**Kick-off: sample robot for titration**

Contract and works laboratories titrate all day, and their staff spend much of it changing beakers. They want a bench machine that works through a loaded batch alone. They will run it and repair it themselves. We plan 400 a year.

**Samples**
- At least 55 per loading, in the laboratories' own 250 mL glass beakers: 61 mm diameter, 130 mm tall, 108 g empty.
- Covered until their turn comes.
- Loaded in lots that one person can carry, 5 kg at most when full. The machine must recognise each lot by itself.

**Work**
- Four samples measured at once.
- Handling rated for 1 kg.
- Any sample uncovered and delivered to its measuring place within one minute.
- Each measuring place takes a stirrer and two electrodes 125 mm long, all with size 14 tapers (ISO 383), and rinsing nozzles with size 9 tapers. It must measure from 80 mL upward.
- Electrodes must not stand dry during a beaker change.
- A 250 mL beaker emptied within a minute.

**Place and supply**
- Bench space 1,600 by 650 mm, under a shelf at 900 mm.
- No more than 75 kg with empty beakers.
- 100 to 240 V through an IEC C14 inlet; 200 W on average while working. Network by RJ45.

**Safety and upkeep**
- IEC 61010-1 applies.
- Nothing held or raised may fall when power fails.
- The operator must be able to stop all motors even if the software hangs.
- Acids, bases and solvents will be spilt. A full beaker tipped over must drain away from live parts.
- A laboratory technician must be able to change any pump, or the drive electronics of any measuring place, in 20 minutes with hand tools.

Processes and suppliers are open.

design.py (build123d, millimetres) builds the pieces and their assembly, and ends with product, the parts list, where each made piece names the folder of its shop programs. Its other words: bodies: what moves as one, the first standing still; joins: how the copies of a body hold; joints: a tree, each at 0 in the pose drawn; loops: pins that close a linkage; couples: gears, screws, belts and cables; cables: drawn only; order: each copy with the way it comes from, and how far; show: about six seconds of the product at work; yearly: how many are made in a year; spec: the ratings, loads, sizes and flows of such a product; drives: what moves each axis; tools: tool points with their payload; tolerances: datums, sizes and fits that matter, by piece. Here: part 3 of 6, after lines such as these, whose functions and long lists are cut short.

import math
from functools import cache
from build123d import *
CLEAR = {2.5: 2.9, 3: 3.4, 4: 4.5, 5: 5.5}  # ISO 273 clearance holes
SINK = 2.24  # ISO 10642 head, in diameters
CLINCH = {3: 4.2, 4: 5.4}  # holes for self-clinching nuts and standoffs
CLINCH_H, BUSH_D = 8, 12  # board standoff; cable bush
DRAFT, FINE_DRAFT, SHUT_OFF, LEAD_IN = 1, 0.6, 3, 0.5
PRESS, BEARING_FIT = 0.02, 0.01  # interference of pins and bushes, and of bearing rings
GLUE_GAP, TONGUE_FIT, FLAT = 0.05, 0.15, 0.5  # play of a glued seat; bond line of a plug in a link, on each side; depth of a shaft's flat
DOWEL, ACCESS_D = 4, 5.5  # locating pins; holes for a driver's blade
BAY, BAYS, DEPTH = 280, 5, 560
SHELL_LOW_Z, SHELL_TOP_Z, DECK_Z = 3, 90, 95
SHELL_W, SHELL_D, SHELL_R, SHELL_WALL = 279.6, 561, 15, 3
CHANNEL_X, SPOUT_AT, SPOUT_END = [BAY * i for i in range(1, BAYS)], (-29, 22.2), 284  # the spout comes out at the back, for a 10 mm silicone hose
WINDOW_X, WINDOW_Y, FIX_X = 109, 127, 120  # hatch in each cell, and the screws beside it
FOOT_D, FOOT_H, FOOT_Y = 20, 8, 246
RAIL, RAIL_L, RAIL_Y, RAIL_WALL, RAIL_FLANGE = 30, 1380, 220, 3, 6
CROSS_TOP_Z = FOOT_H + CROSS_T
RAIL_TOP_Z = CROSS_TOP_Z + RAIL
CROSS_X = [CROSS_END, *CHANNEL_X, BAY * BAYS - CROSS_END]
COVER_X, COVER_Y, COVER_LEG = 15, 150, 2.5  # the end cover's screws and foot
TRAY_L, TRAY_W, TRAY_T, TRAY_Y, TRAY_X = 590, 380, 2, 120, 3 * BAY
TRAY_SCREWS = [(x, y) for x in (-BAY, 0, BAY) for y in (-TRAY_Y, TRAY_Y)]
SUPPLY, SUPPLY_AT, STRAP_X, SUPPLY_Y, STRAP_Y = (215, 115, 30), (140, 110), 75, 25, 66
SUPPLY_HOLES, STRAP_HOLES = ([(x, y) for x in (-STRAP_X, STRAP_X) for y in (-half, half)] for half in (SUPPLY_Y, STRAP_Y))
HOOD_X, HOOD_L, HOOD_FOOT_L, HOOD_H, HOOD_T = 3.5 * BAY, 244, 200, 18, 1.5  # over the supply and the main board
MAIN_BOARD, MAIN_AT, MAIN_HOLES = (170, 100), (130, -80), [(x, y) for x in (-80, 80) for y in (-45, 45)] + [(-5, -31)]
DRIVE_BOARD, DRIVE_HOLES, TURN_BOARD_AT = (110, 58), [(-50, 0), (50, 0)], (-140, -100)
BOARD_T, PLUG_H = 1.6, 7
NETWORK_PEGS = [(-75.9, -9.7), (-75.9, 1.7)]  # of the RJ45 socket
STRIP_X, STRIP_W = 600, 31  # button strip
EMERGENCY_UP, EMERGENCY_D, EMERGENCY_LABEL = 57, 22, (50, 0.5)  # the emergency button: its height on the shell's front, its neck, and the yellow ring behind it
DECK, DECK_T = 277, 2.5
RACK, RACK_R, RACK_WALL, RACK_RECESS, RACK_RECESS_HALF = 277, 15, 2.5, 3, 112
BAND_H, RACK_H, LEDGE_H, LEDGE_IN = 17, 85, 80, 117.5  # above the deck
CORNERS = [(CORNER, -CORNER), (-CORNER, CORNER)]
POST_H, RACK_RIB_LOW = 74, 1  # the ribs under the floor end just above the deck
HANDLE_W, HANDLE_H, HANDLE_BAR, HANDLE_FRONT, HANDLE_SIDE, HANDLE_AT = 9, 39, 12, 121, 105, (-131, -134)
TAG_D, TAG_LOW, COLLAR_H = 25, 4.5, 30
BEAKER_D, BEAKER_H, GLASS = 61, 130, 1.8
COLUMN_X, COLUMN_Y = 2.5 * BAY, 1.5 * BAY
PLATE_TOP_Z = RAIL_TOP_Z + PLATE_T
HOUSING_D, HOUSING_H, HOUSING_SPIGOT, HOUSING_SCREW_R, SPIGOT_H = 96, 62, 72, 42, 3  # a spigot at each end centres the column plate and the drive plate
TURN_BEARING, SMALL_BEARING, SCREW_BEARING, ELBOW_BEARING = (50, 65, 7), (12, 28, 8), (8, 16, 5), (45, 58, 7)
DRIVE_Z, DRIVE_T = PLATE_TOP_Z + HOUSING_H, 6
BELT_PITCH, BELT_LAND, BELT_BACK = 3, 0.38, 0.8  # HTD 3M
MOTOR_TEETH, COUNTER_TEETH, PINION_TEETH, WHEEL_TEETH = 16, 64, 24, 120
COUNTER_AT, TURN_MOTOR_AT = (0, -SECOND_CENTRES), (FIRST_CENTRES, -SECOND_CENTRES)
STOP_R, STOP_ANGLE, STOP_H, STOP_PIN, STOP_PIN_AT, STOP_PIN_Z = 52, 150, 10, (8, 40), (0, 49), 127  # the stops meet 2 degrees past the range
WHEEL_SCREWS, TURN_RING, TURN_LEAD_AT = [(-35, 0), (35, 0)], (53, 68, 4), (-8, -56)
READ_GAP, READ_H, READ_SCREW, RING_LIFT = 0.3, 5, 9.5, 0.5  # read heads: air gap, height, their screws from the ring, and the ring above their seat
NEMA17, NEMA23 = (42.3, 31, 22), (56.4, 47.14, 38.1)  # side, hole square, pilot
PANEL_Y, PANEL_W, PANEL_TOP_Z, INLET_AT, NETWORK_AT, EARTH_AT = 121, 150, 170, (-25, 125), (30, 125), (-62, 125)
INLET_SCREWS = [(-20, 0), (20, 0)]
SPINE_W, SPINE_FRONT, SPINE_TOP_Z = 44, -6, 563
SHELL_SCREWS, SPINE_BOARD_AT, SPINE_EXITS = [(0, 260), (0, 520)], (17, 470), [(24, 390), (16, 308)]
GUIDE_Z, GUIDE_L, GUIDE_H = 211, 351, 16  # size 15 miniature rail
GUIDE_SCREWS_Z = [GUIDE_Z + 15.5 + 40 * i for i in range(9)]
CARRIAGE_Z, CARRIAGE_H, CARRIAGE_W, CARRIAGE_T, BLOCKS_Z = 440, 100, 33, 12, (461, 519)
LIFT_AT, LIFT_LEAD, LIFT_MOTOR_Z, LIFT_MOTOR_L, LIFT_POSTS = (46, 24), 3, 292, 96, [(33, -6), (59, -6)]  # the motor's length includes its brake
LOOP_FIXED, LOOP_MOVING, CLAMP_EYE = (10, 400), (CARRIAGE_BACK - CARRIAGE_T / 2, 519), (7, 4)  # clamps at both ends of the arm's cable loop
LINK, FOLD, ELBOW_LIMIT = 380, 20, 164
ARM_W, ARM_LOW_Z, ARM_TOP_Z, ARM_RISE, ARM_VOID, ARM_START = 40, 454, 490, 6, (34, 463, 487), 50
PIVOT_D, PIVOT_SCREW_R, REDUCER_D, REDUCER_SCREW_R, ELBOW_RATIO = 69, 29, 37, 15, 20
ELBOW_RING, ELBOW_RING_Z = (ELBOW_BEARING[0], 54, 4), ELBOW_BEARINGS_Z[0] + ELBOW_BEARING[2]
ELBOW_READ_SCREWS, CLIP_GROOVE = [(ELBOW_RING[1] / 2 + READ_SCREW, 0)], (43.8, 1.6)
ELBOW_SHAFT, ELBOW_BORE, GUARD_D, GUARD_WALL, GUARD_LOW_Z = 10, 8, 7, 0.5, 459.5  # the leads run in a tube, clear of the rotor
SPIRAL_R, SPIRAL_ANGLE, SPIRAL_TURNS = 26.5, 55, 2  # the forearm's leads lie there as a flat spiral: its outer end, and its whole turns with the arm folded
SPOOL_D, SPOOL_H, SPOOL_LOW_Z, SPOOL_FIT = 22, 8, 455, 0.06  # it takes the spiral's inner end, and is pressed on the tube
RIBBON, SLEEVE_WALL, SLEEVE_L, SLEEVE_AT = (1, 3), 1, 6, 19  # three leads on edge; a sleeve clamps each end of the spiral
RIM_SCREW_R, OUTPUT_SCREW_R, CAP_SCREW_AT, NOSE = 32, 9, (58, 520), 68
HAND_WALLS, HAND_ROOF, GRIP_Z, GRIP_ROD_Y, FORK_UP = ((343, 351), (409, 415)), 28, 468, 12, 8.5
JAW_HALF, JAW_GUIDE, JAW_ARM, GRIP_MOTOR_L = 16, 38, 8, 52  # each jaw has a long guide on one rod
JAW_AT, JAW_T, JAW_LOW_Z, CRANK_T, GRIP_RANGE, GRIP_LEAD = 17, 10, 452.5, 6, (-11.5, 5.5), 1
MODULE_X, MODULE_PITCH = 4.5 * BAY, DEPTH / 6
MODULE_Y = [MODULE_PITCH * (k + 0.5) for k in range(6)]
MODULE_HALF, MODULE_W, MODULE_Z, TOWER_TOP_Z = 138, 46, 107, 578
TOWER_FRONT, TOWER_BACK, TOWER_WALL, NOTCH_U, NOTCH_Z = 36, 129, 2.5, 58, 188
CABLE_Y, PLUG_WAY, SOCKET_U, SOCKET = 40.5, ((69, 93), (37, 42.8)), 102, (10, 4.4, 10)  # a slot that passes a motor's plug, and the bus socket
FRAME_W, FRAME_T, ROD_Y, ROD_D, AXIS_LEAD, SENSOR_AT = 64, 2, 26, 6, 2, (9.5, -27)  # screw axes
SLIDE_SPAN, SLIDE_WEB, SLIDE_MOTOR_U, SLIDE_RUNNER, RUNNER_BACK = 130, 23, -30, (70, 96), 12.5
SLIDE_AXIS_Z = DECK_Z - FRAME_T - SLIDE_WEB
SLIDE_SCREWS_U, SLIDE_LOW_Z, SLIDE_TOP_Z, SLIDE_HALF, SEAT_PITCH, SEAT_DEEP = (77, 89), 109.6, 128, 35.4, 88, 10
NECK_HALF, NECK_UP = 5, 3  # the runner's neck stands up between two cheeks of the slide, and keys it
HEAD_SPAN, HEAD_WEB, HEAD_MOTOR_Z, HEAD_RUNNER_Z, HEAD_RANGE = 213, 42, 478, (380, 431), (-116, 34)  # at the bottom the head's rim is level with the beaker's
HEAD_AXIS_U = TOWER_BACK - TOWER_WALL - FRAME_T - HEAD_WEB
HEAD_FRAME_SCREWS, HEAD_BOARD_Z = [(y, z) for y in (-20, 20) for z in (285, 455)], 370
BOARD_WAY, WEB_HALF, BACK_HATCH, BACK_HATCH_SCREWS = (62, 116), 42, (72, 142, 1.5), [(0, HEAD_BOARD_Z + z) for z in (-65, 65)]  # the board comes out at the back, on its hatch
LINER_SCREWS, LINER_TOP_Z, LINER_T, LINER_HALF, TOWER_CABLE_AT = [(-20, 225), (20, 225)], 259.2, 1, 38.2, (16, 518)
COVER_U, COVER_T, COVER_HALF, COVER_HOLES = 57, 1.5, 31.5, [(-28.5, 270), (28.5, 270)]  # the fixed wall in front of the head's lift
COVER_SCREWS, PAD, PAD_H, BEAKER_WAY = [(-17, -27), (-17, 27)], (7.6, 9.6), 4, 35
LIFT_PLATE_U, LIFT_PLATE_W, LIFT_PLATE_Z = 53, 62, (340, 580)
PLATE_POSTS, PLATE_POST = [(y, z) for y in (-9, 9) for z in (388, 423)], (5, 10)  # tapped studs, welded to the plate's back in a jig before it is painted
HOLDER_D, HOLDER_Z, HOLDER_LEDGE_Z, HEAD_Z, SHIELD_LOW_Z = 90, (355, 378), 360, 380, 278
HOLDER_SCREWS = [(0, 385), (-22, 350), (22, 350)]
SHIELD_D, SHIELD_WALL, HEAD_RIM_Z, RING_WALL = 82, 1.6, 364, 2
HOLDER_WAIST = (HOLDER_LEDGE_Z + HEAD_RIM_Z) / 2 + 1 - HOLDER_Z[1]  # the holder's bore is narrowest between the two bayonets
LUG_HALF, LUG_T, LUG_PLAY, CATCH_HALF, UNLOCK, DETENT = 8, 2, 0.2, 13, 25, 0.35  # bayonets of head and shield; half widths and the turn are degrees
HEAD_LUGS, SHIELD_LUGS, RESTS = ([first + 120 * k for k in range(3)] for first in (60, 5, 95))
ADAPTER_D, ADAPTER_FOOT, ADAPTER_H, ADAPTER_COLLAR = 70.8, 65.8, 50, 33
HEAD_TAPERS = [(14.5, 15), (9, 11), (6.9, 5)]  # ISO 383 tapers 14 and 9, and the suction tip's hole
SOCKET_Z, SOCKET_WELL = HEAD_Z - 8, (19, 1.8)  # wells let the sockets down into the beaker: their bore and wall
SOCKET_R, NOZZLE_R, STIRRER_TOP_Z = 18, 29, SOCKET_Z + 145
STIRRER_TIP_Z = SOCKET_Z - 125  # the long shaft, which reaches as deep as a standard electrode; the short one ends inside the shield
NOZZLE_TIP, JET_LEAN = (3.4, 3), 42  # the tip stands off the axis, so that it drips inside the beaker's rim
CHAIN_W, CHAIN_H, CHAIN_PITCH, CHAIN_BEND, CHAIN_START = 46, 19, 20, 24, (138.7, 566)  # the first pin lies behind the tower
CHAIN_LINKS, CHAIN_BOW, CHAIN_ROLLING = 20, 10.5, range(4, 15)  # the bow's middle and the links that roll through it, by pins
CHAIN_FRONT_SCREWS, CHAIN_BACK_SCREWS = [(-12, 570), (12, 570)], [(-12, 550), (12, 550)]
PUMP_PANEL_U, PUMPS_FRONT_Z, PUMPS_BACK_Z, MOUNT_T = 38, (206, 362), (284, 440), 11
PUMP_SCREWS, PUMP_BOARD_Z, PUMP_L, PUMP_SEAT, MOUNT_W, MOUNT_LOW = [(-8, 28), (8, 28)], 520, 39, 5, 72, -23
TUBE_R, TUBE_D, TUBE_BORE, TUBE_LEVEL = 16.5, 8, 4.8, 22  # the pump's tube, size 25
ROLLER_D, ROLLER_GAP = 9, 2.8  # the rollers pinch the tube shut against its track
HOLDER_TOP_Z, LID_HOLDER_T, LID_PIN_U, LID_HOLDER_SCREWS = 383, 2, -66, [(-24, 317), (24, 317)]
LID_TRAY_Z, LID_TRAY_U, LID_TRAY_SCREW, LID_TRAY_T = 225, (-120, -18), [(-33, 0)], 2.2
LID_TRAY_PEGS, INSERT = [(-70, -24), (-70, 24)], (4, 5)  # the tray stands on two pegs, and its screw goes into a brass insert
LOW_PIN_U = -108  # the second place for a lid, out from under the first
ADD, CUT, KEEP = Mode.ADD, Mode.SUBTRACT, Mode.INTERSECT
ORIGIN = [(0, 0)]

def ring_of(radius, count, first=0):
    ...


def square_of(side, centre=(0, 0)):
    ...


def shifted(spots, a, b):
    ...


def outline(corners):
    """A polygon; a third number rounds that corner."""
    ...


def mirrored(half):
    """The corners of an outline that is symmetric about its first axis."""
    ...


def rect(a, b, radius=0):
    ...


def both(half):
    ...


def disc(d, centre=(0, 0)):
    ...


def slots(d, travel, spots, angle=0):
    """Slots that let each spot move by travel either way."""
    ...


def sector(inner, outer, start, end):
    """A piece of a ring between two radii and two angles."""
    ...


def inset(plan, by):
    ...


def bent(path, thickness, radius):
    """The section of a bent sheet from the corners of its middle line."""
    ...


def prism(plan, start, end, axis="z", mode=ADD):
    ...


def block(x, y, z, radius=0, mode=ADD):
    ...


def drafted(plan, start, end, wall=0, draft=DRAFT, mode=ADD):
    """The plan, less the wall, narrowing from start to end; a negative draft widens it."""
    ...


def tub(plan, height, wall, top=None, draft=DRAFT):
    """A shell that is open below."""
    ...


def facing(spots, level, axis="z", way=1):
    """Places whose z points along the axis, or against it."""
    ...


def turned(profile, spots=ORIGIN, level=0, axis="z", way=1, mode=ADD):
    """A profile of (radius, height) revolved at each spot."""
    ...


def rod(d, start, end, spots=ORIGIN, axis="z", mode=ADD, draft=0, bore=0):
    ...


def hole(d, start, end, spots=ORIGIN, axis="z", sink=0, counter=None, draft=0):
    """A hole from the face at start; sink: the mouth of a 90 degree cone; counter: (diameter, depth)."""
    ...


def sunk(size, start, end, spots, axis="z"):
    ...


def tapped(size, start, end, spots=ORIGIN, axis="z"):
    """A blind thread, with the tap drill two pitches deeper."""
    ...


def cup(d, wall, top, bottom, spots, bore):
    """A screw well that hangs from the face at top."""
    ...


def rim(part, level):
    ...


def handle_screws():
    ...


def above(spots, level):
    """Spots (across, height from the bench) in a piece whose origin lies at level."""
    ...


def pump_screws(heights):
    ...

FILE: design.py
def make_lift_cover():
    """A wall in front of the lift, and a roof over the beaker in the tower. No finger passes its slots."""
    with BuildPart() as cover:
        low, high, back = HEAD_MOTOR_Z - HEAD_SPAN - 2 * FRAME_T - COVER_T, HEAD_MOTOR_Z + COVER_T, TOWER_BACK - TOWER_WALL - 0.5
        roof, lid, screws = low + COVER_T / 2, high - COVER_T / 2, shifted(COVER_SCREWS, HEAD_AXIS_U, 0)
        prism(bent([(back, roof), (COVER_U, roof), (COVER_U, lid), (screws[0][0] + 5, lid)], COVER_T, COVER_T), *both(COVER_HALF), "y")
        block((COVER_U + 5, back), both(LINER_HALF - 0.3), (low, low + COVER_T), 1)
        prism(rect(both(NEMA17[0] / 2 + 0.6), (high - 4.5, high + 5), 1), COVER_U - COVER_T, back, "x", CUT)  # an ear on each side of the motor
        for y in both(ROD_Y):  # for the heads of the rods' screws
            block((HEAD_AXIS_U - 3.5, TOWER_BACK + 5), (y - 3.2, y + 3.2), (low, low + COVER_T), 3, CUT)
        travel = (HEAD_RANGE[1] - HEAD_RANGE[0] + PAD[1] - PAD[0]) / 2 + 1
        prism(slots(PAD[0] + 1.2, travel, shifted(PLATE_POSTS, 0, sum(HEAD_RANGE) / 2), 90), COVER_U - COVER_T, COVER_U + COVER_T, "x", CUT)
        hole(2.5, COVER_U - COVER_T, COVER_U + COVER_T, COVER_HOLES, "x")
        hole(CLEAR[3], low, high, screws)
    return cover.part


def make_slide():
    """Its seats are so deep that an adapter can be lifted out, but not tipped."""
    with BuildPart() as slide:
        top, seats = SLIDE_TOP_Z - SLIDE_LOW_Z, [(0, 0), (SEAT_PITCH, 0)]
        floor = top - SEAT_DEEP
        tub(outline(mirrored([(-43, SLIDE_HALF, 3.2), (SEAT_PITCH + SLIDE_HALF, SLIDE_HALF, SLIDE_HALF - 1)])), top, 2.2)
        rod(ADAPTER_FOOT + 4, top - 1, floor - 2.2, seats, draft=FINE_DRAFT)
        hole(ADAPTER_FOOT + 0.5, top, floor, seats, sink=ADAPTER_FOOT + 1.5, draft=FINE_DRAFT)
        hole(4, floor, floor - 2.2, [(u, y) for u, _ in seats for y in both(20)])  # drains
        prism(outline([(-1.6, top), (-1, top - 6), (1, top - 6), (1.6, top)]), *both(SLIDE_HALF), "y", CUT)  # a notch on each side of the front seat
        for way in (-1, 1):
            drafted(rect(SLIDE_RUNNER, sorted((way * NECK_HALF, way * (NECK_HALF + 2.2)))), floor - 2.2, 0, draft=FINE_DRAFT)
        cup(6.6, 2, floor, NECK_UP, [(u, 0) for u in SLIDE_SCREWS_U], CLEAR[3])
    return slide.part


def adapter_bore():
    with BuildPart() as bore:
        r = BEAKER_D / 2 + 0.6
        turned([(0, 0), (r, 0), (r + 0.5, ADAPTER_H - 3), (r + 1.9, ADAPTER_H), (0, ADAPTER_H)])
        for angle in (90, 210, 330):  # slots inside the rim, open above
            prism(sector(r - 1, r + 2.1, angle - 9, angle + 9), ADAPTER_H - 3, ADAPTER_H)
    return bore.part


def adapter_windows():
    with BuildPart() as windows:
        top = ADAPTER_COLLAR - 2
        lean = top * math.tan(math.radians(SHUT_OFF))
        for half, axis in ((17, "x"), (5, "y")):  # open below
            prism(outline([(-half, 0), (half, 0), (half - lean, top, 1.5), (lean - half, top, 1.5)]), -40, 40, axis)
    return windows.part


def make_beaker_adapter():
    with BuildPart() as adapter:
        turned([(0, 0), (ADAPTER_FOOT / 2, 0), (ADAPTER_FOOT / 2 + 0.35, ADAPTER_COLLAR), (ADAPTER_D / 2, ADAPTER_COLLAR), (ADAPTER_D / 2 - 0.2, ADAPTER_H, 1), (0, ADAPTER_H)])
        add(adapter_bore(), mode=CUT)
        add(adapter_windows(), mode=CUT)
    return adapter.part


def make_tower_liner():
    with BuildPart() as liner:
        back, side, top = TOWER_BACK - TOWER_WALL - LINER_T / 2, LINER_HALF - LINER_T / 2, LINER_TOP_Z - MODULE_Z
        prism(bent([(NOTCH_U + 0.5, -side), (back, -side), (back, side), (NOTCH_U + 0.5, side)], LINER_T, LINER_T), 0, top)
        prism(rect((80, 88), (75, 135), 3), -40, 40, "y", CUT)
        hole(CLINCH[3], back + LINER_T / 2, back - LINER_T / 2, above(LINER_SCREWS, MODULE_Z), "x")
    return liner.part


def make_lift_plate():
    with BuildPart() as plate:
        low, high = LIFT_PLATE_Z
        prism(rect(both(LIFT_PLATE_W / 2), (0, high - low), 2), 0, 2, "x")
        hole(3, 0, 2, above(HOLDER_SCREWS + CHAIN_FRONT_SCREWS, low), "x")
    return plate.part


def catch_plan(angle):
    return sector(SHIELD_D / 2 + LUG_PLAY, HOLDER_D / 2 - 1.5, angle - CATCH_HALF, angle + CATCH_HALF)


def bayonet_catches(angles, lug, way):
    """Catches above (way 1) or below (way -1) the lugs that lie at this level; a lug turns clockwise past a detent to a stop."""
    bore, face = HOLDER_D / 2 - RING_WALL, lug + way * LUG_T / 2 + 0.1 * (way > 0)
    for angle in angles:
        stop = sector(SHIELD_D / 2 + LUG_PLAY, bore + 0.5, angle - CATCH_HALF, angle - LUG_HALF - 0.1)
        detent = disc(3, ring_of(bore - LUG_PLAY - DETENT + 1.5, 1, angle + LUG_HALF + 1.4)[0]) & catch_plan(angle)
        prism(catch_plan(angle), face, face + way * 2)
        wall = outline([(bore - 0.07, face), (bore + 0.5, face), (bore + 0.5, HOLDER_WAIST), (bore - 0.02, HOLDER_WAIST)])  # drafted away from the catch
        revolve(Rot(0, 0, angle - CATCH_HALF) * (Plane.XZ * wall), Axis.Z, 2 * CATCH_HALF)
        for plan in (stop, detent):
            prism(plan, face, face - way * (LUG_T - 0.2))


def bayonet_lugs(angles):
    for angle in angles:
        prism(sector(SHIELD_D / 2 - 1, HOLDER_D / 2 - RING_WALL - LUG_PLAY, angle - LUG_HALF, angle + LUG_HALF), 0, LUG_T)

def make_head_holder():
    """Its origin lies on the head's axis, at the ring's top. The head locks in from above and the shield from below, with three rests between them."""
    with BuildPart() as holder:
        level, r, wall = HOLDER_Z[1], HOLDER_D / 2, LIFT_PLATE_U - 4
        low, ledge, seat, bore = HOLDER_Z[0] - level, HOLDER_LEDGE_Z - level, HEAD_RIM_Z - level, r - RING_WALL
        for start, end in ((-3, 13), (-3, -33)):
            drafted(rect((wall - 0.2, LIFT_PLATE_U + 2), both(28.5), 1), start, end, draft=FINE_DRAFT)
        block((LIFT_PLATE_U, LIFT_PLATE_U + 5), both(40), (-40, 20), mode=CUT)
        prism(rect(both(35), (8, 20)) - rect(both(28.4), (0, 13), 5), wall - 1, LIFT_PLATE_U, "x", CUT)
        block((25, LIFT_PLATE_U - 1), both(28), (-3, 0))
        prism(outline([(wall - 3, 0), (wall, 0), (wall, 3)]) - disc(6, (wall - 3, 3)), *both(28), "y")  # blend between the ring's top and the wall
        for y in both(26.5):
            drafted(rect((30, LIFT_PLATE_U - 1), (y - 1.5, y + 1.5)), -3, low + 2, draft=FINE_DRAFT)
        turned([(0, low), (r - 0.25, low), (r, -3), (r, 0, 0.8), (0, 0)])
        turned([(0, low), (bore + 0.15, low), (bore, HOLDER_WAIST), (bore + 0.2, 0), (0, 0)], mode=CUT)
        bayonet_catches(HEAD_LUGS, seat + LUG_T / 2, 1)
        bayonet_catches(SHIELD_LUGS, ledge + LUG_T / 2, -1)
        for angle in RESTS:
            prism(sector(SHIELD_D / 2 - 2.2, bore + 0.5, angle - 10, angle + 10), ledge + LUG_T + 0.1, seat)
        hole(CLEAR[3], LIFT_PLATE_U, wall - 0.5, above(HOLDER_SCREWS, level), "x")
    return holder.part


def make_shield():
    """It hangs by its lugs; z = 0 is their underside."""
    with BuildPart() as shield:
        low, r = SHIELD_LOW_Z - HOLDER_LEDGE_Z, SHIELD_D / 2
        turned([(r - SHIELD_WALL, LUG_T), (r, LUG_T), (r, 0), (r - 0.8, low), (r - 0.8 - SHIELD_WALL, low)])
        bayonet_lugs(SHIELD_LUGS)
    return shield.part


def make_titration_head():
    """z = 0 is its rim, which lies on the holder's rests."""
    with BuildPart() as head:
        top, r = HEAD_Z - HEAD_RIM_Z, SHIELD_D / 2
        turned([(0, top), (r - 0.2, top, 1), (r, 0), (r - 2.2, 0), (r - 2.4, top - 2.4), (0, top - 2.4)])
        bayonet_lugs(HEAD_LUGS)
        sockets, mouth, (well, wall) = ring_of(SOCKET_R, 3, 60), SOCKET_Z - HEAD_RIM_Z, SOCKET_WELL
        rod(well + 2 * wall, top - 1, mouth - wall, sockets, draft=FINE_DRAFT)
        hole(well, top, mouth, sockets, draft=FINE_DRAFT)
        for (d, length), spots, level in zip(HEAD_TAPERS, (sockets, ring_of(NOZZLE_R, 3), ORIGIN), (mouth, top, top)):
            turned([(0, 0), (d / 2 + 1.8, 0), (d / 2 + 1.8 - length / 20, length), (0, length)], spots, level, way=-1)
            turned([(0, 0), (d / 2, 0), (d / 2 - length / 20, length), (0, length)], spots, level, way=-1, mode=CUT)
    return head.part


# Pump towers

def make_pump_panel():
    with BuildPart() as panel:
        low = SLIDE_LOW_Z - 0.1
        prism(rect(both(41.2), (0, TOWER_TOP_Z - 0.3 - low), 1), 0, 2, "x")
        prism(rect(both(22), (12, 52), 3), 0, 2, "x", CUT)
        hole(38, 0, 2, above([(0, z) for z in PUMPS_FRONT_Z], low), "x")
        hole(CLINCH[4], 0, 2, above(pump_screws(PUMPS_FRONT_Z), low), "x")
        hole(CLINCH[3], 0, 2, above(LID_HOLDER_SCREWS, low), "x")
    return panel.part


def make_pump_mount():
    """z points out of the tower, y up, from the rotor's axis."""
    with BuildPart() as mount:
        plan = rect(both(MOUNT_W / 2), (MOUNT_LOW, MOUNT_LOW + MOUNT_W), 4)
        drafted(plan, 0, MOUNT_T, draft=2)
        chamfer(rim(mount, MOUNT_T), 1.5)
        drafted(plan, 0, MOUNT_T - 2.5, 2.5, 2, CUT)
        rod(9, MOUNT_T - 1, 0, PUMP_SCREWS, draft=DRAFT)
        hole(CLEAR[4] + 0.2, MOUNT_T, 0, PUMP_SCREWS, draft=FINE_DRAFT)
        hole(37.4, MOUNT_T, MOUNT_T - 2.5)
    return mount.part


def make_lid_holder():
    """z = 0 is its top face."""
    with BuildPart() as holder:
        level, half, panel, t = HOLDER_TOP_Z, 33.5, PUMP_PANEL_U, LID_HOLDER_T
        low, high = 305 - level, 329 - level
        side = [(10, -t / 2), (half, 335 - level), (half, low)]
        prism(bent([(-y, z) for y, z in side[::-1]] + side, t, t), -44, -20, "x")
        prism(outline(mirrored([(LID_PIN_U - 9, 7, 5), (-44, 7)])), -t, 0)
        for way in (-1, 1):
            prism(bent([(-20, way * half), (panel - t / 2, way * half), (panel - t / 2, way * 18)], t, t), low, high)
        fillet([e for e in holder.edges().filter_by(Axis.Y) if abs(e.center().X + 44) < 0.01 and abs(e.center().Z - low) < 0.01], 5)
        hole(CLEAR[3], panel, panel - t, above(LID_HOLDER_SCREWS, level), "x")
        hole(CLEAR[3], 0, -t, [(LID_PIN_U, 0)])
        hole(4, 0, -t, [(-35, 0)])
    return holder.part


def make_lid_pin():
    with BuildPart() as pin:
        turned([(0, 0), (7, 0), (7, 1), (6, 2), (3, 2), (3, 8.5), (1.5, 10), (0, 10)])
        tapped(3, 0, 5.5)
    return pin.part


def make_lid_tray():
    """It comes off upward, to free the pump behind it; the driver reaches its screw through the hole in its top."""
    with BuildPart() as tray:
        top = LID_TRAY_Z - MODULE_Z
        side = [(10.5, top, 3), (33.2, top - 48, 3), (33.2, 0, 1)]
        plan = outline(side + [(-y, z, r) for y, z, r in side[::-1]])
        prism(plan, *LID_TRAY_U, "x")
        prism(inset(plan, LID_TRAY_T) & rect(both(40), (3, top)), *LID_TRAY_U, "x", CUT)
        hole(DOWEL + 0.1, 0, 3, LID_TRAY_PEGS)
        hole(CLEAR[3], 0, 3, LID_TRAY_SCREW)
        hole(6, top, top - LID_TRAY_T, LID_TRAY_SCREW)
        hole(CLEAR[3], top, top - LID_TRAY_T, [(LOW_PIN_U, 0)])
        hole(8, 0, 3, [(LOW_PIN_U, 0)])  # for the driver
    return tray.part


# Boards

def board(size, holes, pegs=()):
    with BuildPart() as bare:
        block(both(size[0] / 2), both(size[1] / 2), (0, BOARD_T))
        hole(3.2, 0, BOARD_T, [*holes, *pegs])
    return bare.part


def make_main_board():
    return board(MAIN_BOARD, MAIN_HOLES, NETWORK_PEGS)


def make_drive_board():
    return board(DRIVE_BOARD, DRIVE_HOLES)


# Bought parts

def hexagon(flats):
    return outline(ring_of(flats / math.sqrt(3), 6))


@cache
def make_screw(size):
    """A screw by its catalogue name."""
    kind, numbers = size.split()
    d, length = (float(n) for n in numbers.lstrip("M").split("x"))
    r = d / 2
    head = {"ISO4762": [(r, 0), (0.75 * d + 0.5, 0), (0.75 * d + 0.5, d), (0, d)],
            "ISO7380": [(r, 0), (0.95 * d, 0), (0.95 * d, 0.1 * d), (0.8 * d, 0.32 * d), (0.4 * d, 0.55 * d), (0, 0.55 * d)],
            "ISO10642": [(r, r - SINK * r), (SINK * r, 0), (0, 0)],
            "ISO4017": [(r, 0), (0, 0)],
            "ISO4026": [(r, 0), (0, 0)],
            "TAPPING": [(r, 0), (3.3, 0), (3.3, 1.7), (2.25, 2.9), (0, 2.9)]}[kind]
    tip = [(0.35, -length), (r, 0.8 * d - length)] if kind == "TAPPING" else [(r - 0.12 * d, -length), (r, 0.12 * d - length)]
    with BuildPart() as screw:
        turned([(0, -length), *tip, *head])
        if kind == "ISO4017":
            prism(hexagon(1.6 * d), 0, 0.7 * d)
        else:
            prism(hexagon(d * (0.8 if kind == "ISO4762" else 0.5 if kind == "ISO4026" else 0.62)), head[-1][1], head[-1][1] - 0.4 * d, mode=CUT)
    return screw.part


def make_sleeve(outside, bore, length):
    with BuildPart() as sleeve:
        rod(outside, 0, length, bore=bore)
    return sleeve.part


def make_dowel(d, length):
    with BuildPart() as dowel:
        turned([(0, 0), (0.4 * d, 0), (d / 2, 0.1 * d), (d / 2, length - 0.1 * d), (0.4 * d, length), (0, length)])
    return dowel.part


def make_spring_pin(d, length):
    """As it sits in its hole, with its slot nearly shut."""
    with BuildPart() as pin:
        r, bore = (d + PRESS) / 2, 0.3 * d
        turned([(bore, 0), (r - 0.2, 0), (r, 0.7), (r, length - 0.7), (r - 0.2, length), (bore, length)])
        block(both(0.15), (0, d), (0, length), mode=CUT)
    return pin.part


def make_case(x, y, z, radius=0):
    with BuildPart() as case:
        block(x, y, z, radius)
    return case.part


def make_inner_ring(size):
    return make_sleeve(size[0] + 0.32 * (size[1] - size[0]), size[0], size[2])


def make_outer_ring(size):
    with BuildPart() as ring:
        bore, outside, width = size
        race, shield = (bore + 0.32 * (outside - bore)) / 2 + 0.05, outside / 2 - 0.13 * (outside - bore)
        turned([(race, 0.3), (shield, 0.3), (shield, 0), (outside / 2, 0), (outside / 2, width), (shield, width), (shield, width - 0.3), (race, width - 0.3)])
    return ring.part


def make_stud_buffer(d, height, thread, length):
    """A rubber foot on z = 0, with its stud below."""
    with BuildPart() as buffer:
        turned([(0, -length), (thread / 2, -length), (thread / 2, 0), (d / 2, 0), (d / 2, height, 1.5), (0, height)])
    return buffer.part


def make_post(flats, height, thread):
    """A hexagon standoff with a stud below."""
    with BuildPart() as post:
        prism(hexagon(flats), 0, height)
        rod(thread, 0, -6)
        hole(thread, height, height - 6)
    return post.part


def make_weld_stud():
    """Its flange stands on the sheet, at z = 0."""
    with BuildPart() as stud:
        d, length = PLATE_POST
        rod(d + 0.5, 0, 0.5)
        rod(d, 0, length)
        hole(3, length, length - 6)
    return stud.part


def make_thin_nut(thread, flats):
    with BuildPart() as nut:
        prism(hexagon(flats), thread / 10, thread / 2)
        rod(flats - 0.4, 0, thread / 10)
        hole(thread, 0, thread / 2)
    return nut.part


def make_collared(d, bore, length, collar, height):
    """A bush or nut: its collar stands on z = 0, and its shank goes down into the hole."""
    with BuildPart() as bush:
        turned([(bore / 2, height), (collar / 2, height), (collar / 2, 0), (d / 2, 0), (d / 2, -length), (bore / 2, -length)])
    return bush.part


def make_clinch_nut(size):
    return make_collared(CLINCH[size], size, 0.9, *{3: (6.3, 1.5), 4: (7.9, 2)}[size])


def make_insert():
    with BuildPart() as insert:
        rod(INSERT[0], 0, -INSERT[1], bore=3)
    return insert.part


def make_locknut():
    with BuildPart() as nut:
        turned([(25, 0), (35, 0), (35, 9), (27.5, 9.5), (27.5, 11), (25, 11)])
        hole(6, 0, 11, ring_of(35, 4))
    return nut.part


def make_circlip():
    with BuildPart() as clip:
        rod(CLIP_GROOVE[0] + 4.6, 0, 1.5, bore=CLIP_GROOVE[0])
        block((0, 30), both(2), (0, 1.5), mode=CUT)
    return clip.part


def make_encoder_ring(size):
    """Its track is narrower than its hub."""
    with BuildPart() as ring:
        bore, outside, width = size
        rod(bore + 3.5, 0, width, bore=bore + GLUE_GAP)
        rod(outside, 0.5, width - 0.5, bore=bore + 1)
    return ring.part


def make_read_head(ring, half, screws):
    """Its origin lies on the ring's axis; the cones of its screws set the gap, and its socket faces outward."""
    with BuildPart() as head:
        track = ring[1] / 2
        block((track + 3, track + 14), both(half), (0, READ_H), 0.5)
        block((track + READ_GAP, track + 3), both(3), (RING_LIFT + 0.5, RING_LIFT + ring[2] - 0.5))
        sunk(3, READ_H, 0, screws)
    return head.part


def make_cable_clamp():
    """The leads pass along y."""
    with BuildPart() as clamp:
        prism(disc(8, CLAMP_EYE) + rect((-4, CLAMP_EYE[0]), (0, 1.5)) - disc(6, CLAMP_EYE), *both(4), "y")
        hole(CLEAR[3], 0, 1.5)
    return clamp.part


def make_ribbon_clamp():
    """A sleeve, stretched over the ribbon, which passes along y; it stands on z = 0."""
    with BuildSketch() as section:
        thick, high = RIBBON
        with Locations((0, high / 2 + SLEEVE_WALL)):
            SlotOverall(high + 2 * SLEEVE_WALL, thick + 2 * SLEEVE_WALL, rotation=90)
            SlotOverall(high, thick, rotation=90, mode=CUT)
    with BuildPart() as sleeve:
        prism(section.sketch, *both(SLEEVE_L / 2), "y")
    return sleeve.part


def make_bus_socket():
    """It hangs by its ears; the bus plug enters from below."""
    with BuildPart() as socket:
        length, width, height = SOCKET
        block(both(length / 2), both(width / 2), (-height, 0))
        block(both(length / 2 + 1.5), both(width / 2), (0, 1))
        block(both(length / 2 - 0.6), both(width / 2 - 0.5), (-height, 5 - height), mode=CUT)
    return socket.part


def make_stepper(frame, length, shaft, through=False):
    """The case, below its face at z = 0, with the plug at -x."""
    with BuildPart() as case:
        side, square, pilot = frame
        half, cut = side / 2, 4.5 if side < 50 else 2
        prism(outline(mirrored([(-half, half - cut), (cut - half, half), (half - cut, half), (half, half - cut)])), -length, 0)
        rod(pilot, 0, 1.6)
        block((-half - 6, -half), both(5.5), (1 - length, 7 - length))
        hole(shaft + 0.1, 1.6, -length if through else 4 - length)
        hole(0.6 * side + 0.6, -4, 6 - length)
        hole(3.2 if through else 3 if side < 50 else 5, 0, -length if through else -4.5 if side < 50 else -8, square_of(square))
    return case.part


def make_rotor(frame, length, shaft, reach, bore=0, flat=False):
    with BuildPart() as rotor:
        rod(shaft, -length if bore else 4.5 - length, reach, bore=bore)
        rod(0.6 * frame[0], -4.05, 6.05 - length, bore=bore)
        if flat:
            block((shaft / 2 - FLAT, shaft), both(shaft), (4, reach), mode=CUT)
    return rotor.part


def pitch_radius(teeth):
    return teeth * BELT_PITCH / (2 * math.pi)


def toothed(teeth):
    tip = pitch_radius(teeth) - BELT_LAND
    points = []
    for k in range(teeth):
        for along, r in ((-1.15, tip), (-0.7, tip - 1.28), (0.7, tip - 1.28), (1.15, tip)):
            a = 2 * math.pi * k / teeth + along / pitch_radius(teeth)
            points.append((r * math.cos(a), r * math.sin(a)))
    return outline(points)


def make_pulley(teeth, width, bore, hub, screw):
    """A flanged pulley above its hub, with a set screw toward +x."""
    with BuildPart() as pulley:
        rod(hub, 0, 8)
        for level in (8, 10.5 + width):
            rod(2 * pitch_radius(teeth) + 3, level, level + 1.2)
        prism(toothed(teeth), 9.2, 10.5 + width)
        hole(bore, 0, 11.7 + width)
        hole(screw, hub / 2, 0, [(0, 4)], "x")
    return pulley.part


def make_turn_wheel():
    """The large pulley, below z = 0."""
    with BuildPart() as wheel:
        prism(toothed(WHEEL_TEETH), -19, 0)
        hole(55, 0, -19)
        hole(4, 0, -12, WHEEL_SCREWS)
        hole(STOP_PIN[0] - PRESS, -19, 0, [STOP_PIN_AT])
    return wheel.part


def belt_lean(large, small, centres):
    return math.asin((pitch_radius(large) - pitch_radius(small)) / centres)


def make_belt(large, small, centres, width):
    """Round the large pulley at the origin and the small one on +x; its teeth are left off."""
    with BuildPart() as belt:
        lean = belt_lean(large, small, centres)
        for proud, mode in ((BELT_BACK, ADD), (-BELT_LAND, CUT)):
            big, little = pitch_radius(large) + proud, pitch_radius(small) + proud
            run = outline(mirrored([(big * math.sin(lean), big * math.cos(lean)), (centres + little * math.sin(lean), little * math.cos(lean))]))
            prism(run + disc(2 * big) + disc(2 * little, (centres, 0)), 0, width, mode=mode)
    return belt.part


def make_guide_rail():
    """z points away from the spine, y along the rail."""
    with BuildPart() as rail:
        side = [(7.5, 0), (7.5, 5), (6.3, 6), (6.3, 7), (7.5, 8), (7.5, 10)]
        prism(outline(side + [(-x, z) for x, z in side[::-1]]), 0, GUIDE_L, "y")
        hole(3.5, 10, 0, [(0, z - GUIDE_Z) for z in GUIDE_SCREWS_Z], counter=(6, 4.5))
    return rail.part


def make_guide_block():
    with BuildPart() as carriage:
        side = [(16, GUIDE_H), (16, 4), (7.55, 4), (7.55, 5), (6.35, 6), (6.35, 7), (7.55, 8), (7.55, 10.05)]
        prism(outline(side + [(-x, z) for x, z in side[::-1]]), *both(21), "y")
        hole(3, GUIDE_H, GUIDE_H - 4, [(x, y) for x in both(12.5) for y in both(10)])
    return carriage.part


def make_lift_screw():
    with BuildPart() as screw:
        turned([(0, 0), (4, 0), (4, 10), (6, 10), (6, 254), (5, 255), (4, 255), (4, 264), (0, 264)])
        block((4 - FLAT, 4), both(4), (0, 9), mode=CUT)
    return screw.part


def make_flange_nut(thread, flange, thickness, barrel, length, holes):
    with BuildPart() as nut:
        turned([(thread / 2, -thickness), (flange / 2, -thickness), (flange / 2, 0), (barrel / 2, 0), (barrel / 2, length), (thread / 2, length)])
        hole(3.4, 0, -thickness, holes)
    return nut.part


def make_coupling():
    with BuildPart() as coupling:
        turned([(2.5, 0), (9.5, 0), (9.5, 20), (4, 20), (4, 10), (2.5, 10)])
        hole(3, 9.5, 0, [(0, 4), (0, 16)], "x")
    return coupling.part


def make_guide_rod(length):
    with BuildPart() as guide:
        rod(ROD_D, 0, length)
        hole(3, 0, 9)
        hole(3, length, length - 9)
    return guide.part


def make_reducer_case():
    with BuildPart() as case:
        turned([(12, 0), (REDUCER_D / 2, 0), (REDUCER_D / 2, 21), (13.05, 21), (13.05, 16), (7.05, 16), (7.05, 1), (12, 1)])
        hole(3, 0, 7, ring_of(REDUCER_SCREW_R, 4))
    return case.part


def make_reducer_output():
    with BuildPart() as output:
        rod(26, 0, 10.45, bore=GUARD_D + GLUE_GAP)
        hole(3, 10.45, 4.45, ring_of(OUTPUT_SCREW_R, 4, 45))
    return output.part


def make_grip_motor_shaft():
    with BuildPart() as shaft:
        rod(3, -10, 8)
        block((1, 2), both(2), (0.1, 8), mode=CUT)
    return shaft.part


def make_grip_motor():
    with BuildPart() as motor:
        turned([(0, -10.05), (1.55, -10.05), (1.55, 0), (8, 0), (8, -GRIP_MOTOR_L), (0, -GRIP_MOTOR_L)])
        block(both(5), both(1.7), (-GRIP_MOTOR_L - 4, -GRIP_MOTOR_L))  # socket
    return motor.part


def make_grip_screw():
    with BuildPart() as screw:
        rod(6, 0, 57.6)
        prism(disc(3.06) - rect((1.03, 2), both(2)), 0, 8.5, mode=CUT)
        hole(3.05, 57.6, 50)
    return screw.part


def make_power_supply():
    with BuildPart() as supply:
        length, width, height = SUPPLY
        block(both(length / 2), both(width / 2), (0, height), 1)
        block((-length / 2, 17 - length / 2), both(width / 2 - 8), (16, height - 1), mode=CUT)  # terminal strip, under its cover
        hole(4, 0, 5, SUPPLY_HOLES)
    return supply.part


def make_mains_inlet():
    """z points out of the panel, y up."""
    with BuildPart() as inlet:
        prism(outline(mirrored([(-25, 4, 3), (-15.5, 25.7, 2), (15.5, 25.7, 2), (25, 4, 3)])), 0, 3)
        block(both(13.5), both(23.5), (-28, 0), 2)
        block(both(12), (-21.5, -5.5), (-13, 3), 2, CUT)
        block(both(9.5), (8, 20), (3, 6), 1)
        sunk(3, 3, 0, INLET_SCREWS)
    return inlet.part


def make_network_socket():
    with BuildPart() as socket:
        turned([(0, 3), (13, 3), (13, 0), (10, 0), (10, -26), (0, -26)])
        block(both(6), both(4.5), (-11, 3), mode=CUT)
    return socket.part


def make_earth_lug():
    with BuildPart() as lug:
        prism(disc(8) + rect(both(2), (-14, 0)) - disc(4.3), 0, 0.8)
    return lug.part


def make_hole_plug():
    with BuildPart() as plug:
        turned([(0, 1.2), (9, 1.2, 0.8), (9, 0), (7.5, 0), (7.4, -6), (6.2, -6), (6.2, 0), (0, 0)])
    return plug.part


def make_button_strip():
    """A membrane key with its light bar: z points out of the shell, y up."""
    with BuildPart() as strip:
        block(both(STRIP_W / 2), (0, 85), (0, 0.6), 0.5)
        rod(13, 0.6, 1, [(0, 72)])
        block(both(1.6), (30, 62), (0.6, 0.9), 1.5)
    return strip.part


def make_emergency_button():
    """z points out of the shell; its collar stands on z = 0."""
    with BuildPart() as button:
        neck = EMERGENCY_D / 2
        turned([(0, -30), (neck, -30), (neck, 0), (15, 0), (15, 4), (neck, 4), (neck, 10), (20, 12), (20, 20, 3), (0, 24)])
    return button.part


def make_spray_nozzle():
    """It sprays down and toward -x, at the sensors in the beaker."""
    with BuildPart() as nozzle:
        (tip, reach), low = NOZZLE_TIP, -HEAD_TAPERS[1][1]
        turned([(0, low), (3.95, low), (4.55, 1), (5, 1), (5, 11, 1), (1, 11), (1, low + 1), (0, low + 1)])
        rod(tip, low, low - reach, [(-2.2, 0)])
        with Locations(Pos(-0.3, 0, low + 1.7) * Rot(0, 180 + JET_LEAN, 0)):
            Cylinder(0.4, 7, align=(Align.CENTER, Align.CENTER, Align.MIN), mode=CUT)
    return nozzle.part


def make_stirrer_body():
    """z = 0 is the mouth of its size 14 taper."""
    with BuildPart() as body:
        top = STIRRER_TOP_Z - SOCKET_Z
        turned([(2.05, -15), (6.54, -15), (7.34, 1), (7.8, 4), (9, 45, 150), (13, 95, 100), (13.5, top, 2), (4.5, top), (4, top + 13), (0, top + 13), (0, 20), (2.05, 20)])
        prism(outline([(0, 45), (16, 58, 3), (16, top - 0.5, 2), (0, top - 0.5)]), *both(8), "y")
        for k in range(4):  # ribs of the cable's guard
            rod(10, top + 2 + 2.6 * k, top + 3.2 + 2.6 * k, mode=CUT, bore=6.4)
        rod(3, -12, -13.7, [(0, top - 10)], "x")  # status light
        prism(disc(40) - disc(26.2) - rect((0, 15.6), both(7.6)), top - 5.4, top - 5, mode=CUT)  # the cap's seam
        for angle in (60, 180, 300):  # vents
            prism(sector(7.3, 10, angle - 14, angle + 14), 9, 10.5, mode=CUT)
    return body.part


def make_stirrer_shaft():
    with BuildPart() as shaft:
        tip = STIRRER_TIP_Z - SOCKET_Z
        turned([(0, 19.9), (2, 19.9), (2, -15.1), (6.4, -15.1), (6.4, -35), (3, -95), (3, tip), (0, tip)])
        block(both(6.3), both(0.8), (tip, tip + 12))
    return shaft.part


def chain_cheeks(outer=True, inner=True):
    """The outer cheeks have an eye at the origin, the inner ones a pin one pitch on; z points out of the bow."""
    r, half, far = CHAIN_H / 2, CHAIN_W / 2, (CHAIN_PITCH, 0)
    for way in (-1, 1):
        prism(rect((0 if outer else 2, 13.5), both(r)) + [disc(CHAIN_H)] * outer - disc(CHAIN_H + 0.4, far) - [disc(6.1)] * outer, way * half, way * (half - 2), "y")
        prism(rect((6.5, CHAIN_PITCH - 2 * (not inner)), both(r)) + [disc(CHAIN_H, far)] * inner - [disc(CHAIN_H + 0.4)] * outer, way * (half - 2), way * (half - 4), "y")
        if inner:
            rod(6, way * (half - 2), way * half, [far], "y")


@cache
def make_chain_link():
    with BuildPart() as link:
        chain_cheeks()
        for way in (-1, 1):
            block((6.5, 16), both(CHAIN_W / 2 - 4), sorted((way * CHAIN_H / 2, way * (CHAIN_H / 2 - 2))))
    return link.part


def chain_angle(pin, rise=0):
    """How far the chain bends at a pin, when the head has risen by so much."""
    return CHAIN_BEND * min(max(90 / CHAIN_BEND + 0.5 - abs(pin - CHAIN_BOW - rise / (2 * CHAIN_PITCH)), 0), 1)


@cache
def chain_pins():
    pins = [Plane((CHAIN_START[0], 0, CHAIN_START[1]), (0, 0, 1), (1, 0, 0)).location]
    for pin in range(1, CHAIN_LINKS + 1):
        pins.append(pins[-1] * Pos(CHAIN_PITCH, 0, 0) * Rot(0, chain_angle(pin), 0))
    return pins


def make_chain_end(moving):
    """An end bracket with the links that always stay straight."""
    pins, link = chain_pins(), make_chain_link()
    with BuildPart() as bracket:
        chain_cheeks(moving, not moving)
    with BuildPart() as end:
        face, way, screws = (LIFT_PLATE_U, -1, CHAIN_FRONT_SCREWS) if moving else (TOWER_BACK, 1, CHAIN_BACK_SCREWS)
        add([pin * link for pin in (pins[CHAIN_ROLLING.stop:-1] if moving else pins[:CHAIN_ROLLING.start])])
        add((pins[-1] if moving else pins[0] * Pos(-CHAIN_PITCH, 0, 0)) * bracket.part)
        block(sorted((face, face + way * 3)), both(CHAIN_W / 2), (screws[0][1] - 8, screws[0][1] + 5))
        hole(CLEAR[3], face, face + way * 3, screws, "x")
        hole(3, face, face + way * 3, [(0, screws[0][1] + z) for z in (-4.5, 1.5)], "x")  # for a cable tie
    return end.part


def make_pump_head():
    """z points out of the tower, y up, from the rotor's axis."""
    with BuildPart() as head:
        side = [(13, -28, 7), (38, 30, 3), (33, 40, 2)]
        plan = outline(side + [(-x, y, r) for x, y, r in side[::-1]])
        prism(plan, 0, PUMP_L)
        chamfer(rim(head, PUMP_L), 1.8)
        prism(plan - inset(plan, 0.6), PUMP_L - 9, PUMP_L - 8.2, mode=CUT)  # the cover's seam
        for way in (-1, 1):  # the press clamp's latches
            prism(outline([(37 * way, 38), (22 * way, 38), (24 * way, 46), (33 * way, 50, 1), (37 * way, 46)]), 20, 34)
        hole(2 * TUBE_R + TUBE_D, TUBE_LEVEL - 9, TUBE_LEVEL + 9)
        hole(6.1, 0, TUBE_LEVEL)
        hole(TUBE_D, 0, 41, [(x, TUBE_LEVEL) for x in both(TUBE_R)], "y")
        hole(CLEAR[4], PUMP_L, 0, PUMP_SCREWS, counter=(7.5, PUMP_SEAT))
    return head.part


def make_pump_motor():
    with BuildPart() as motor:
        turned([(3.05, 0), (18.5, 0), (18.5, -22), (17.25, -22), (17.25, -53), (6, -53), (6, -57), (0, -57), (0, -15), (3.05, -15)])
    return motor.part


def make_pump_rotor():
    with BuildPart() as rotor:
        rod(6, -14.9, TUBE_LEVEL + 8)
        for start, end in ((-8.9, -6), (6, 8.9)):
            rod(2 * TUBE_R, TUBE_LEVEL + start, TUBE_LEVEL + end)
        rod(ROLLER_D, TUBE_LEVEL - 6, TUBE_LEVEL + 6, ring_of(TUBE_R + TUBE_D / 2 - ROLLER_GAP - ROLLER_D / 2, 3, 30))
    return rotor.part


def make_pump_tube():
    """The tube, before the rollers pinch it, with a Luer connector at each end."""
    with BuildPart() as tube:
        revolve(Plane.XZ * (disc(TUBE_D - 0.06, (TUBE_R, TUBE_LEVEL)) - disc(TUBE_BORE, (TUBE_R, TUBE_LEVEL))), Axis.Z, -180)
        turned([(TUBE_BORE / 2, 0), (TUBE_D / 2 - 0.03, 0), (TUBE_D / 2 - 0.03, 40), (6, 40), (6, 44), (3.5, 44), (3.5, 47), (1.6, 47), (1.6, 42), (TUBE_BORE / 2, 40)],
               [(x, TUBE_LEVEL) for x in both(TUBE_R)], 0, "y")
    return tube.part


# Where the copies stand

def on(frames, places):
    frames, places = ([p] if isinstance(p, Location) else p for p in (frames, places))
    return [frame * place for frame in frames for place in places]


def up(level):
    return Pos(0, 0, level)


def along(origin, x_dir, z_dir):
    return Plane(origin, x_dir, z_dir).location


MIDDLE = Pos(COLUMN_X, DEPTH / 2, 0)
EMERGENCY = Pos(COLUMN_X, (DEPTH - SHELL_D) / 2, SHELL_LOW_Z) * Rot(90 - FINE_DRAFT, 0, 0) * Pos(0, EMERGENCY_UP, 0)
BAY_AT = [Pos(BAY * (i + 0.5), DEPTH / 2, 0) for i in range(BAYS)]
CELL_SPOTS = [(BAY * (i + 0.5), BAY * (j + 0.5)) for i in range(BAYS - 1) for j in range(2) if (i, j) != (2, 1)]
CELLS = facing(CELL_SPOTS, 0)
RACKS, HALF_TURNS = on(CELLS, up(DECK_Z)), [Rot(0, 0, 0), Rot(0, 0, 180)]
CROSSES = [Pos(x, DEPTH / 2, 0) * Rot(0, 0, 180 * (x == CROSS_X[-1])) for x in CROSS_X]
ENDS = [Pos(0, DEPTH / 2, 0), Pos(BAY * BAYS, DEPTH / 2, 0) * Rot(0, 0, 180)]
TRAY = Pos(TRAY_X, DEPTH / 2, CROSS_TOP_Z)
POWER = TRAY * Pos(*SUPPLY_AT, 2 * TRAY_T)
COLUMN = Pos(COLUMN_X, COLUMN_Y, 0)
COUNTER, TURN_MOTOR, LIFT = COLUMN * Pos(*COUNTER_AT), COLUMN * Pos(*TURN_MOTOR_AT), COLUMN * Pos(*LIFT_AT)
TURN_BEARINGS = on(COLUMN, [up(PLATE_TOP_Z - SPIGOT_H), up(DRIVE_Z + SPIGOT_H - TURN_BEARING[2])])
TURN_READ = COLUMN * up(DRIVE_Z + DRIVE_T) * Rot(0, 0, -90)
INLET = COLUMN * along((INLET_AT[0], PANEL_Y, INLET_AT[1]), (-1, 0, 0), (0, 1, 0))
NETWORK = COLUMN * along((NETWORK_AT[0], PANEL_Y, NETWORK_AT[1]), (-1, 0, 0), (0, 1, 0))
EARTH_LUGS = [COLUMN * Pos(EARTH_AT[0], PANEL_Y - 2 - 0.8 * k, EARTH_AT[1]) * Rot(90, 0, 0) * Rot(0, 0, -30 * k) for k in range(2)]  # the inlet's wire lies lowest, the supply's on it
UPPER = COLUMN * Pos(0, -LINK, 0) * Rot(0, 0, 90)
FORE = UPPER * Rot(0, 0, FOLD)
HAND = FORE * Pos(LINK, 0, 0)
ELBOW_READ = FORE * up(ELBOW_RING_Z - RING_LIFT)
SPOOL, SPIRAL_END = FORE * up(SPOOL_LOW_Z), UPPER * Rot(0, 0, SPIRAL_ANGLE) * Pos(SPIRAL_R, 0, ARM_LOW_Z)
GRIP = HAND * along((HAND_WALLS[0][1] - LINK, 0, GRIP_Z), (0, 1, 0), (1, 0, 0))
LOOP_CLAMPS = on(COLUMN, [along((-SPINE_W / 2, *LOOP_FIXED), (0, -1, 0), (-1, 0, 0)), along((-CARRIAGE_W / 2, *LOOP_MOVING), (0, 1, 0), (-1, 0, 0))])

JAWS = on(on(HAND, HALF_TURNS), Pos(JAW_AT, 0, 0))
STATION_Y, PUMP_Y = [y for k, y in enumerate(MODULE_Y) if k % 3 < 2], MODULE_Y[2::3]
STATIONS, PUMP_TOWERS = ([Pos(MODULE_X, y, 0) for y in ys] for ys in (STATION_Y, PUMP_Y))
SLIDE_AXES = on(STATIONS, along((SLIDE_MOTOR_U, 0, SLIDE_AXIS_Z), (0, 0, 1), (1, 0, 0)))
HEAD_AXES = on(STATIONS, along((HEAD_AXIS_U, 0, HEAD_MOTOR_Z), (1, 0, 0), (0, 0, -1)))
SLIDE_RUNNERS, HEAD_RUNNERS = on(SLIDE_AXES, up(SLIDE_RUNNER[0] - SLIDE_MOTOR_U)), on(HEAD_AXES, up(HEAD_MOTOR_Z - HEAD_RUNNER_Z[1]))
STIRRER_AT = ring_of(SOCKET_R, 1, 60)
PUMP_MOUNTS = on(PUMP_TOWERS, [along((PUMP_PANEL_U, 0, z), (0, -1, 0), (-1, 0, 0)) for z in PUMPS_FRONT_Z] + [along((TOWER_BACK, 0, z), (0, 1, 0), (1, 0, 0)) for z in PUMPS_BACK_Z])
PUMPS = on(PUMP_MOUNTS, up(MOUNT_T))
TURN_BOARD, MAIN = TRAY * Pos(*TURN_BOARD_AT, CLINCH_H), TRAY * Pos(*MAIN_AT, CLINCH_H)
ARM_BOARD = COLUMN * along((-SPINE_W / 2 - CLINCH_H, *SPINE_BOARD_AT), (0, 0, 1), (-1, 0, 0))
STATION_BOARDS, PUMP_BOARDS = (on(towers, along((u - CLINCH_H, 0, z), (0, 0, 1), (-1, 0, 0))) for towers, u, z in ((STATIONS, TOWER_BACK + BACK_HATCH[2], HEAD_BOARD_Z), (PUMP_TOWERS, TOWER_BACK, PUMP_BOARD_Z)))


def sides(spots, half, axis):
    return facing(spots, half, axis) + facing(spots, -half, axis, -1)


def rod_screws(span):
    spots = [(0, y) for y in both(ROD_Y)]
    return facing(spots, 0, way=-1) + facing(spots, span + 2 * FRAME_T)


def axis_places(name, axes, runners, span, sensor):
    return {f"{name} frame": axes, f"{name} runner": runners,
            f"{name} rod": on(axes, facing([(0, y) for y in both(ROD_Y)], FRAME_T)),
            f"{name} rod screw": on(axes, rod_screws(span)),
            f"{name} motor": on(axes, Rot(0, 0, 90)), f"{name} lead screw": axes, f"{name} nut": runners,
            f"{name} motor screw": on(axes, facing(square_of(NEMA17[1]), FRAME_T)),
            f"{name} nut screw": on(runners, facing([(x, 0) for x in both(8)], -3.5, way=-1)),
            f"{name} home sensor": on(axes, facing([SENSOR_AT], sensor)), f"{name} sensor nut": on(axes, facing([SENSOR_AT], FRAME_T))}


PLACES = {
    "Frame rail": on(MIDDLE, facing([(0, y) for y in both(RAIL_Y)], CROSS_TOP_Z)),
    "Cross member": on(CROSSES, up(FOOT_H)),
    "Frame screw": on(CROSSES, facing([(0, y) for y in both(RAIL_Y)], FOOT_H, way=-1)),
    "Rubber foot": on(CROSSES, facing([(0, y) for y in both(FOOT_Y)], FOOT_H, way=-1)),
    "End cover": on(ENDS, up(SHELL_LOW_Z)),
    "End cover screw": on(ENDS, facing([(COVER_X, y) for y in both(COVER_Y)], FOOT_H - COVER_LEG, way=-1)),
    "Electronics tray": [TRAY],
    "Tray screw": on(TRAY, facing(TRAY_SCREWS, TRAY_T)),
    "Power supply": [POWER],
    "Supply strap": on(POWER, facing([(x, 0) for x in both(STRAP_X)], -TRAY_T)),
    "Supply screw": on(POWER, facing(SUPPLY_HOLES, -TRAY_T, way=-1)),
    "Strap screw": on(POWER, facing(STRAP_HOLES, 0)),
    "Tray clinch nut": on(POWER, facing(STRAP_HOLES, -2 * TRAY_T, way=-1)),
    "Main board": [MAIN],
    "Drive board": [TURN_BOARD, ARM_BOARD, *STATION_BOARDS, *PUMP_BOARDS],
    "Tray standoff": on(MAIN, facing(MAIN_HOLES, -CLINCH_H)) + on(TURN_BOARD, facing(DRIVE_HOLES, -CLINCH_H)),
    "Tray board screw": on(MAIN, facing(MAIN_HOLES, BOARD_T)) + on(TURN_BOARD, facing(DRIVE_HOLES, BOARD_T)),
    "Drip hood": [Pos(HOOD_X, DEPTH / 2, RAIL_TOP_Z)],
    "Hood screw": facing([(HOOD_X, DEPTH / 2 + y) for y in both(RAIL_Y)], RAIL_TOP_Z + HOOD_T),
    "Spill channel": facing([(x, DEPTH / 2) for x in CHANNEL_X], RAIL_TOP_Z),
    "Bay shell": on(BAY_AT[:2] + BAY_AT[3:], up(SHELL_LOW_Z)),
    "Middle shell": on(BAY_AT[2], up(SHELL_LOW_Z)),
    "Emergency label": [EMERGENCY],
    "Emergency button": [EMERGENCY * up(EMERGENCY_LABEL[1])],
    "Emergency nut": [EMERGENCY * up(-SHELL_WALL - 4)],
    "Shell screw": on(BAY_AT, facing([(x, y) for x in both(FIX_X) for y in both(RAIL_Y)], RAIL_TOP_Z + SHELL_WALL)),
    "Button strip": [Pos(STRIP_X, (DEPTH - SHELL_D) / 2, SHELL_LOW_Z) * Rot(90 - FINE_DRAFT, 0, 0) * Pos(0, 1, 0)],
    "Rack deck": on(CELLS, up(SHELL_TOP_Z)),
    "Rack reader": on(RACKS, up(-DECK_T - 2)),
    "Deck screw": on(RACKS, facing([(x, 0) for x in both(FIX_X)], 0)),
    "Module plate": [BAY_AT[-1] * up(SHELL_TOP_Z)],
    "Module plate screw": on(BAY_AT[-1], facing([(x, y) for x in both(FIX_X) for y in both(BAY / 2)], DECK_Z)),
    "Rack base": RACKS,
    "Rack tag": on(RACKS, up(TAG_LOW)),
    "Tag screw": on(RACKS, facing(ORIGIN, TAG_LOW, way=-1)),
    "Rack body": on(RACKS, up(BAND_H)),
    "Rack top": on(RACKS, up(LEDGE_H)),
    "Rack handle": on(on(RACKS, HALF_TURNS), Pos(*HANDLE_AT, LEDGE_H + RACK_WALL)),
    "Handle screw": on(RACKS, facing(handle_screws(), LEDGE_H - 2 * RACK_WALL, way=-1)),
    "Rack screw": on(RACKS, facing(CORNERS, POST_H + RACK_WALL)),
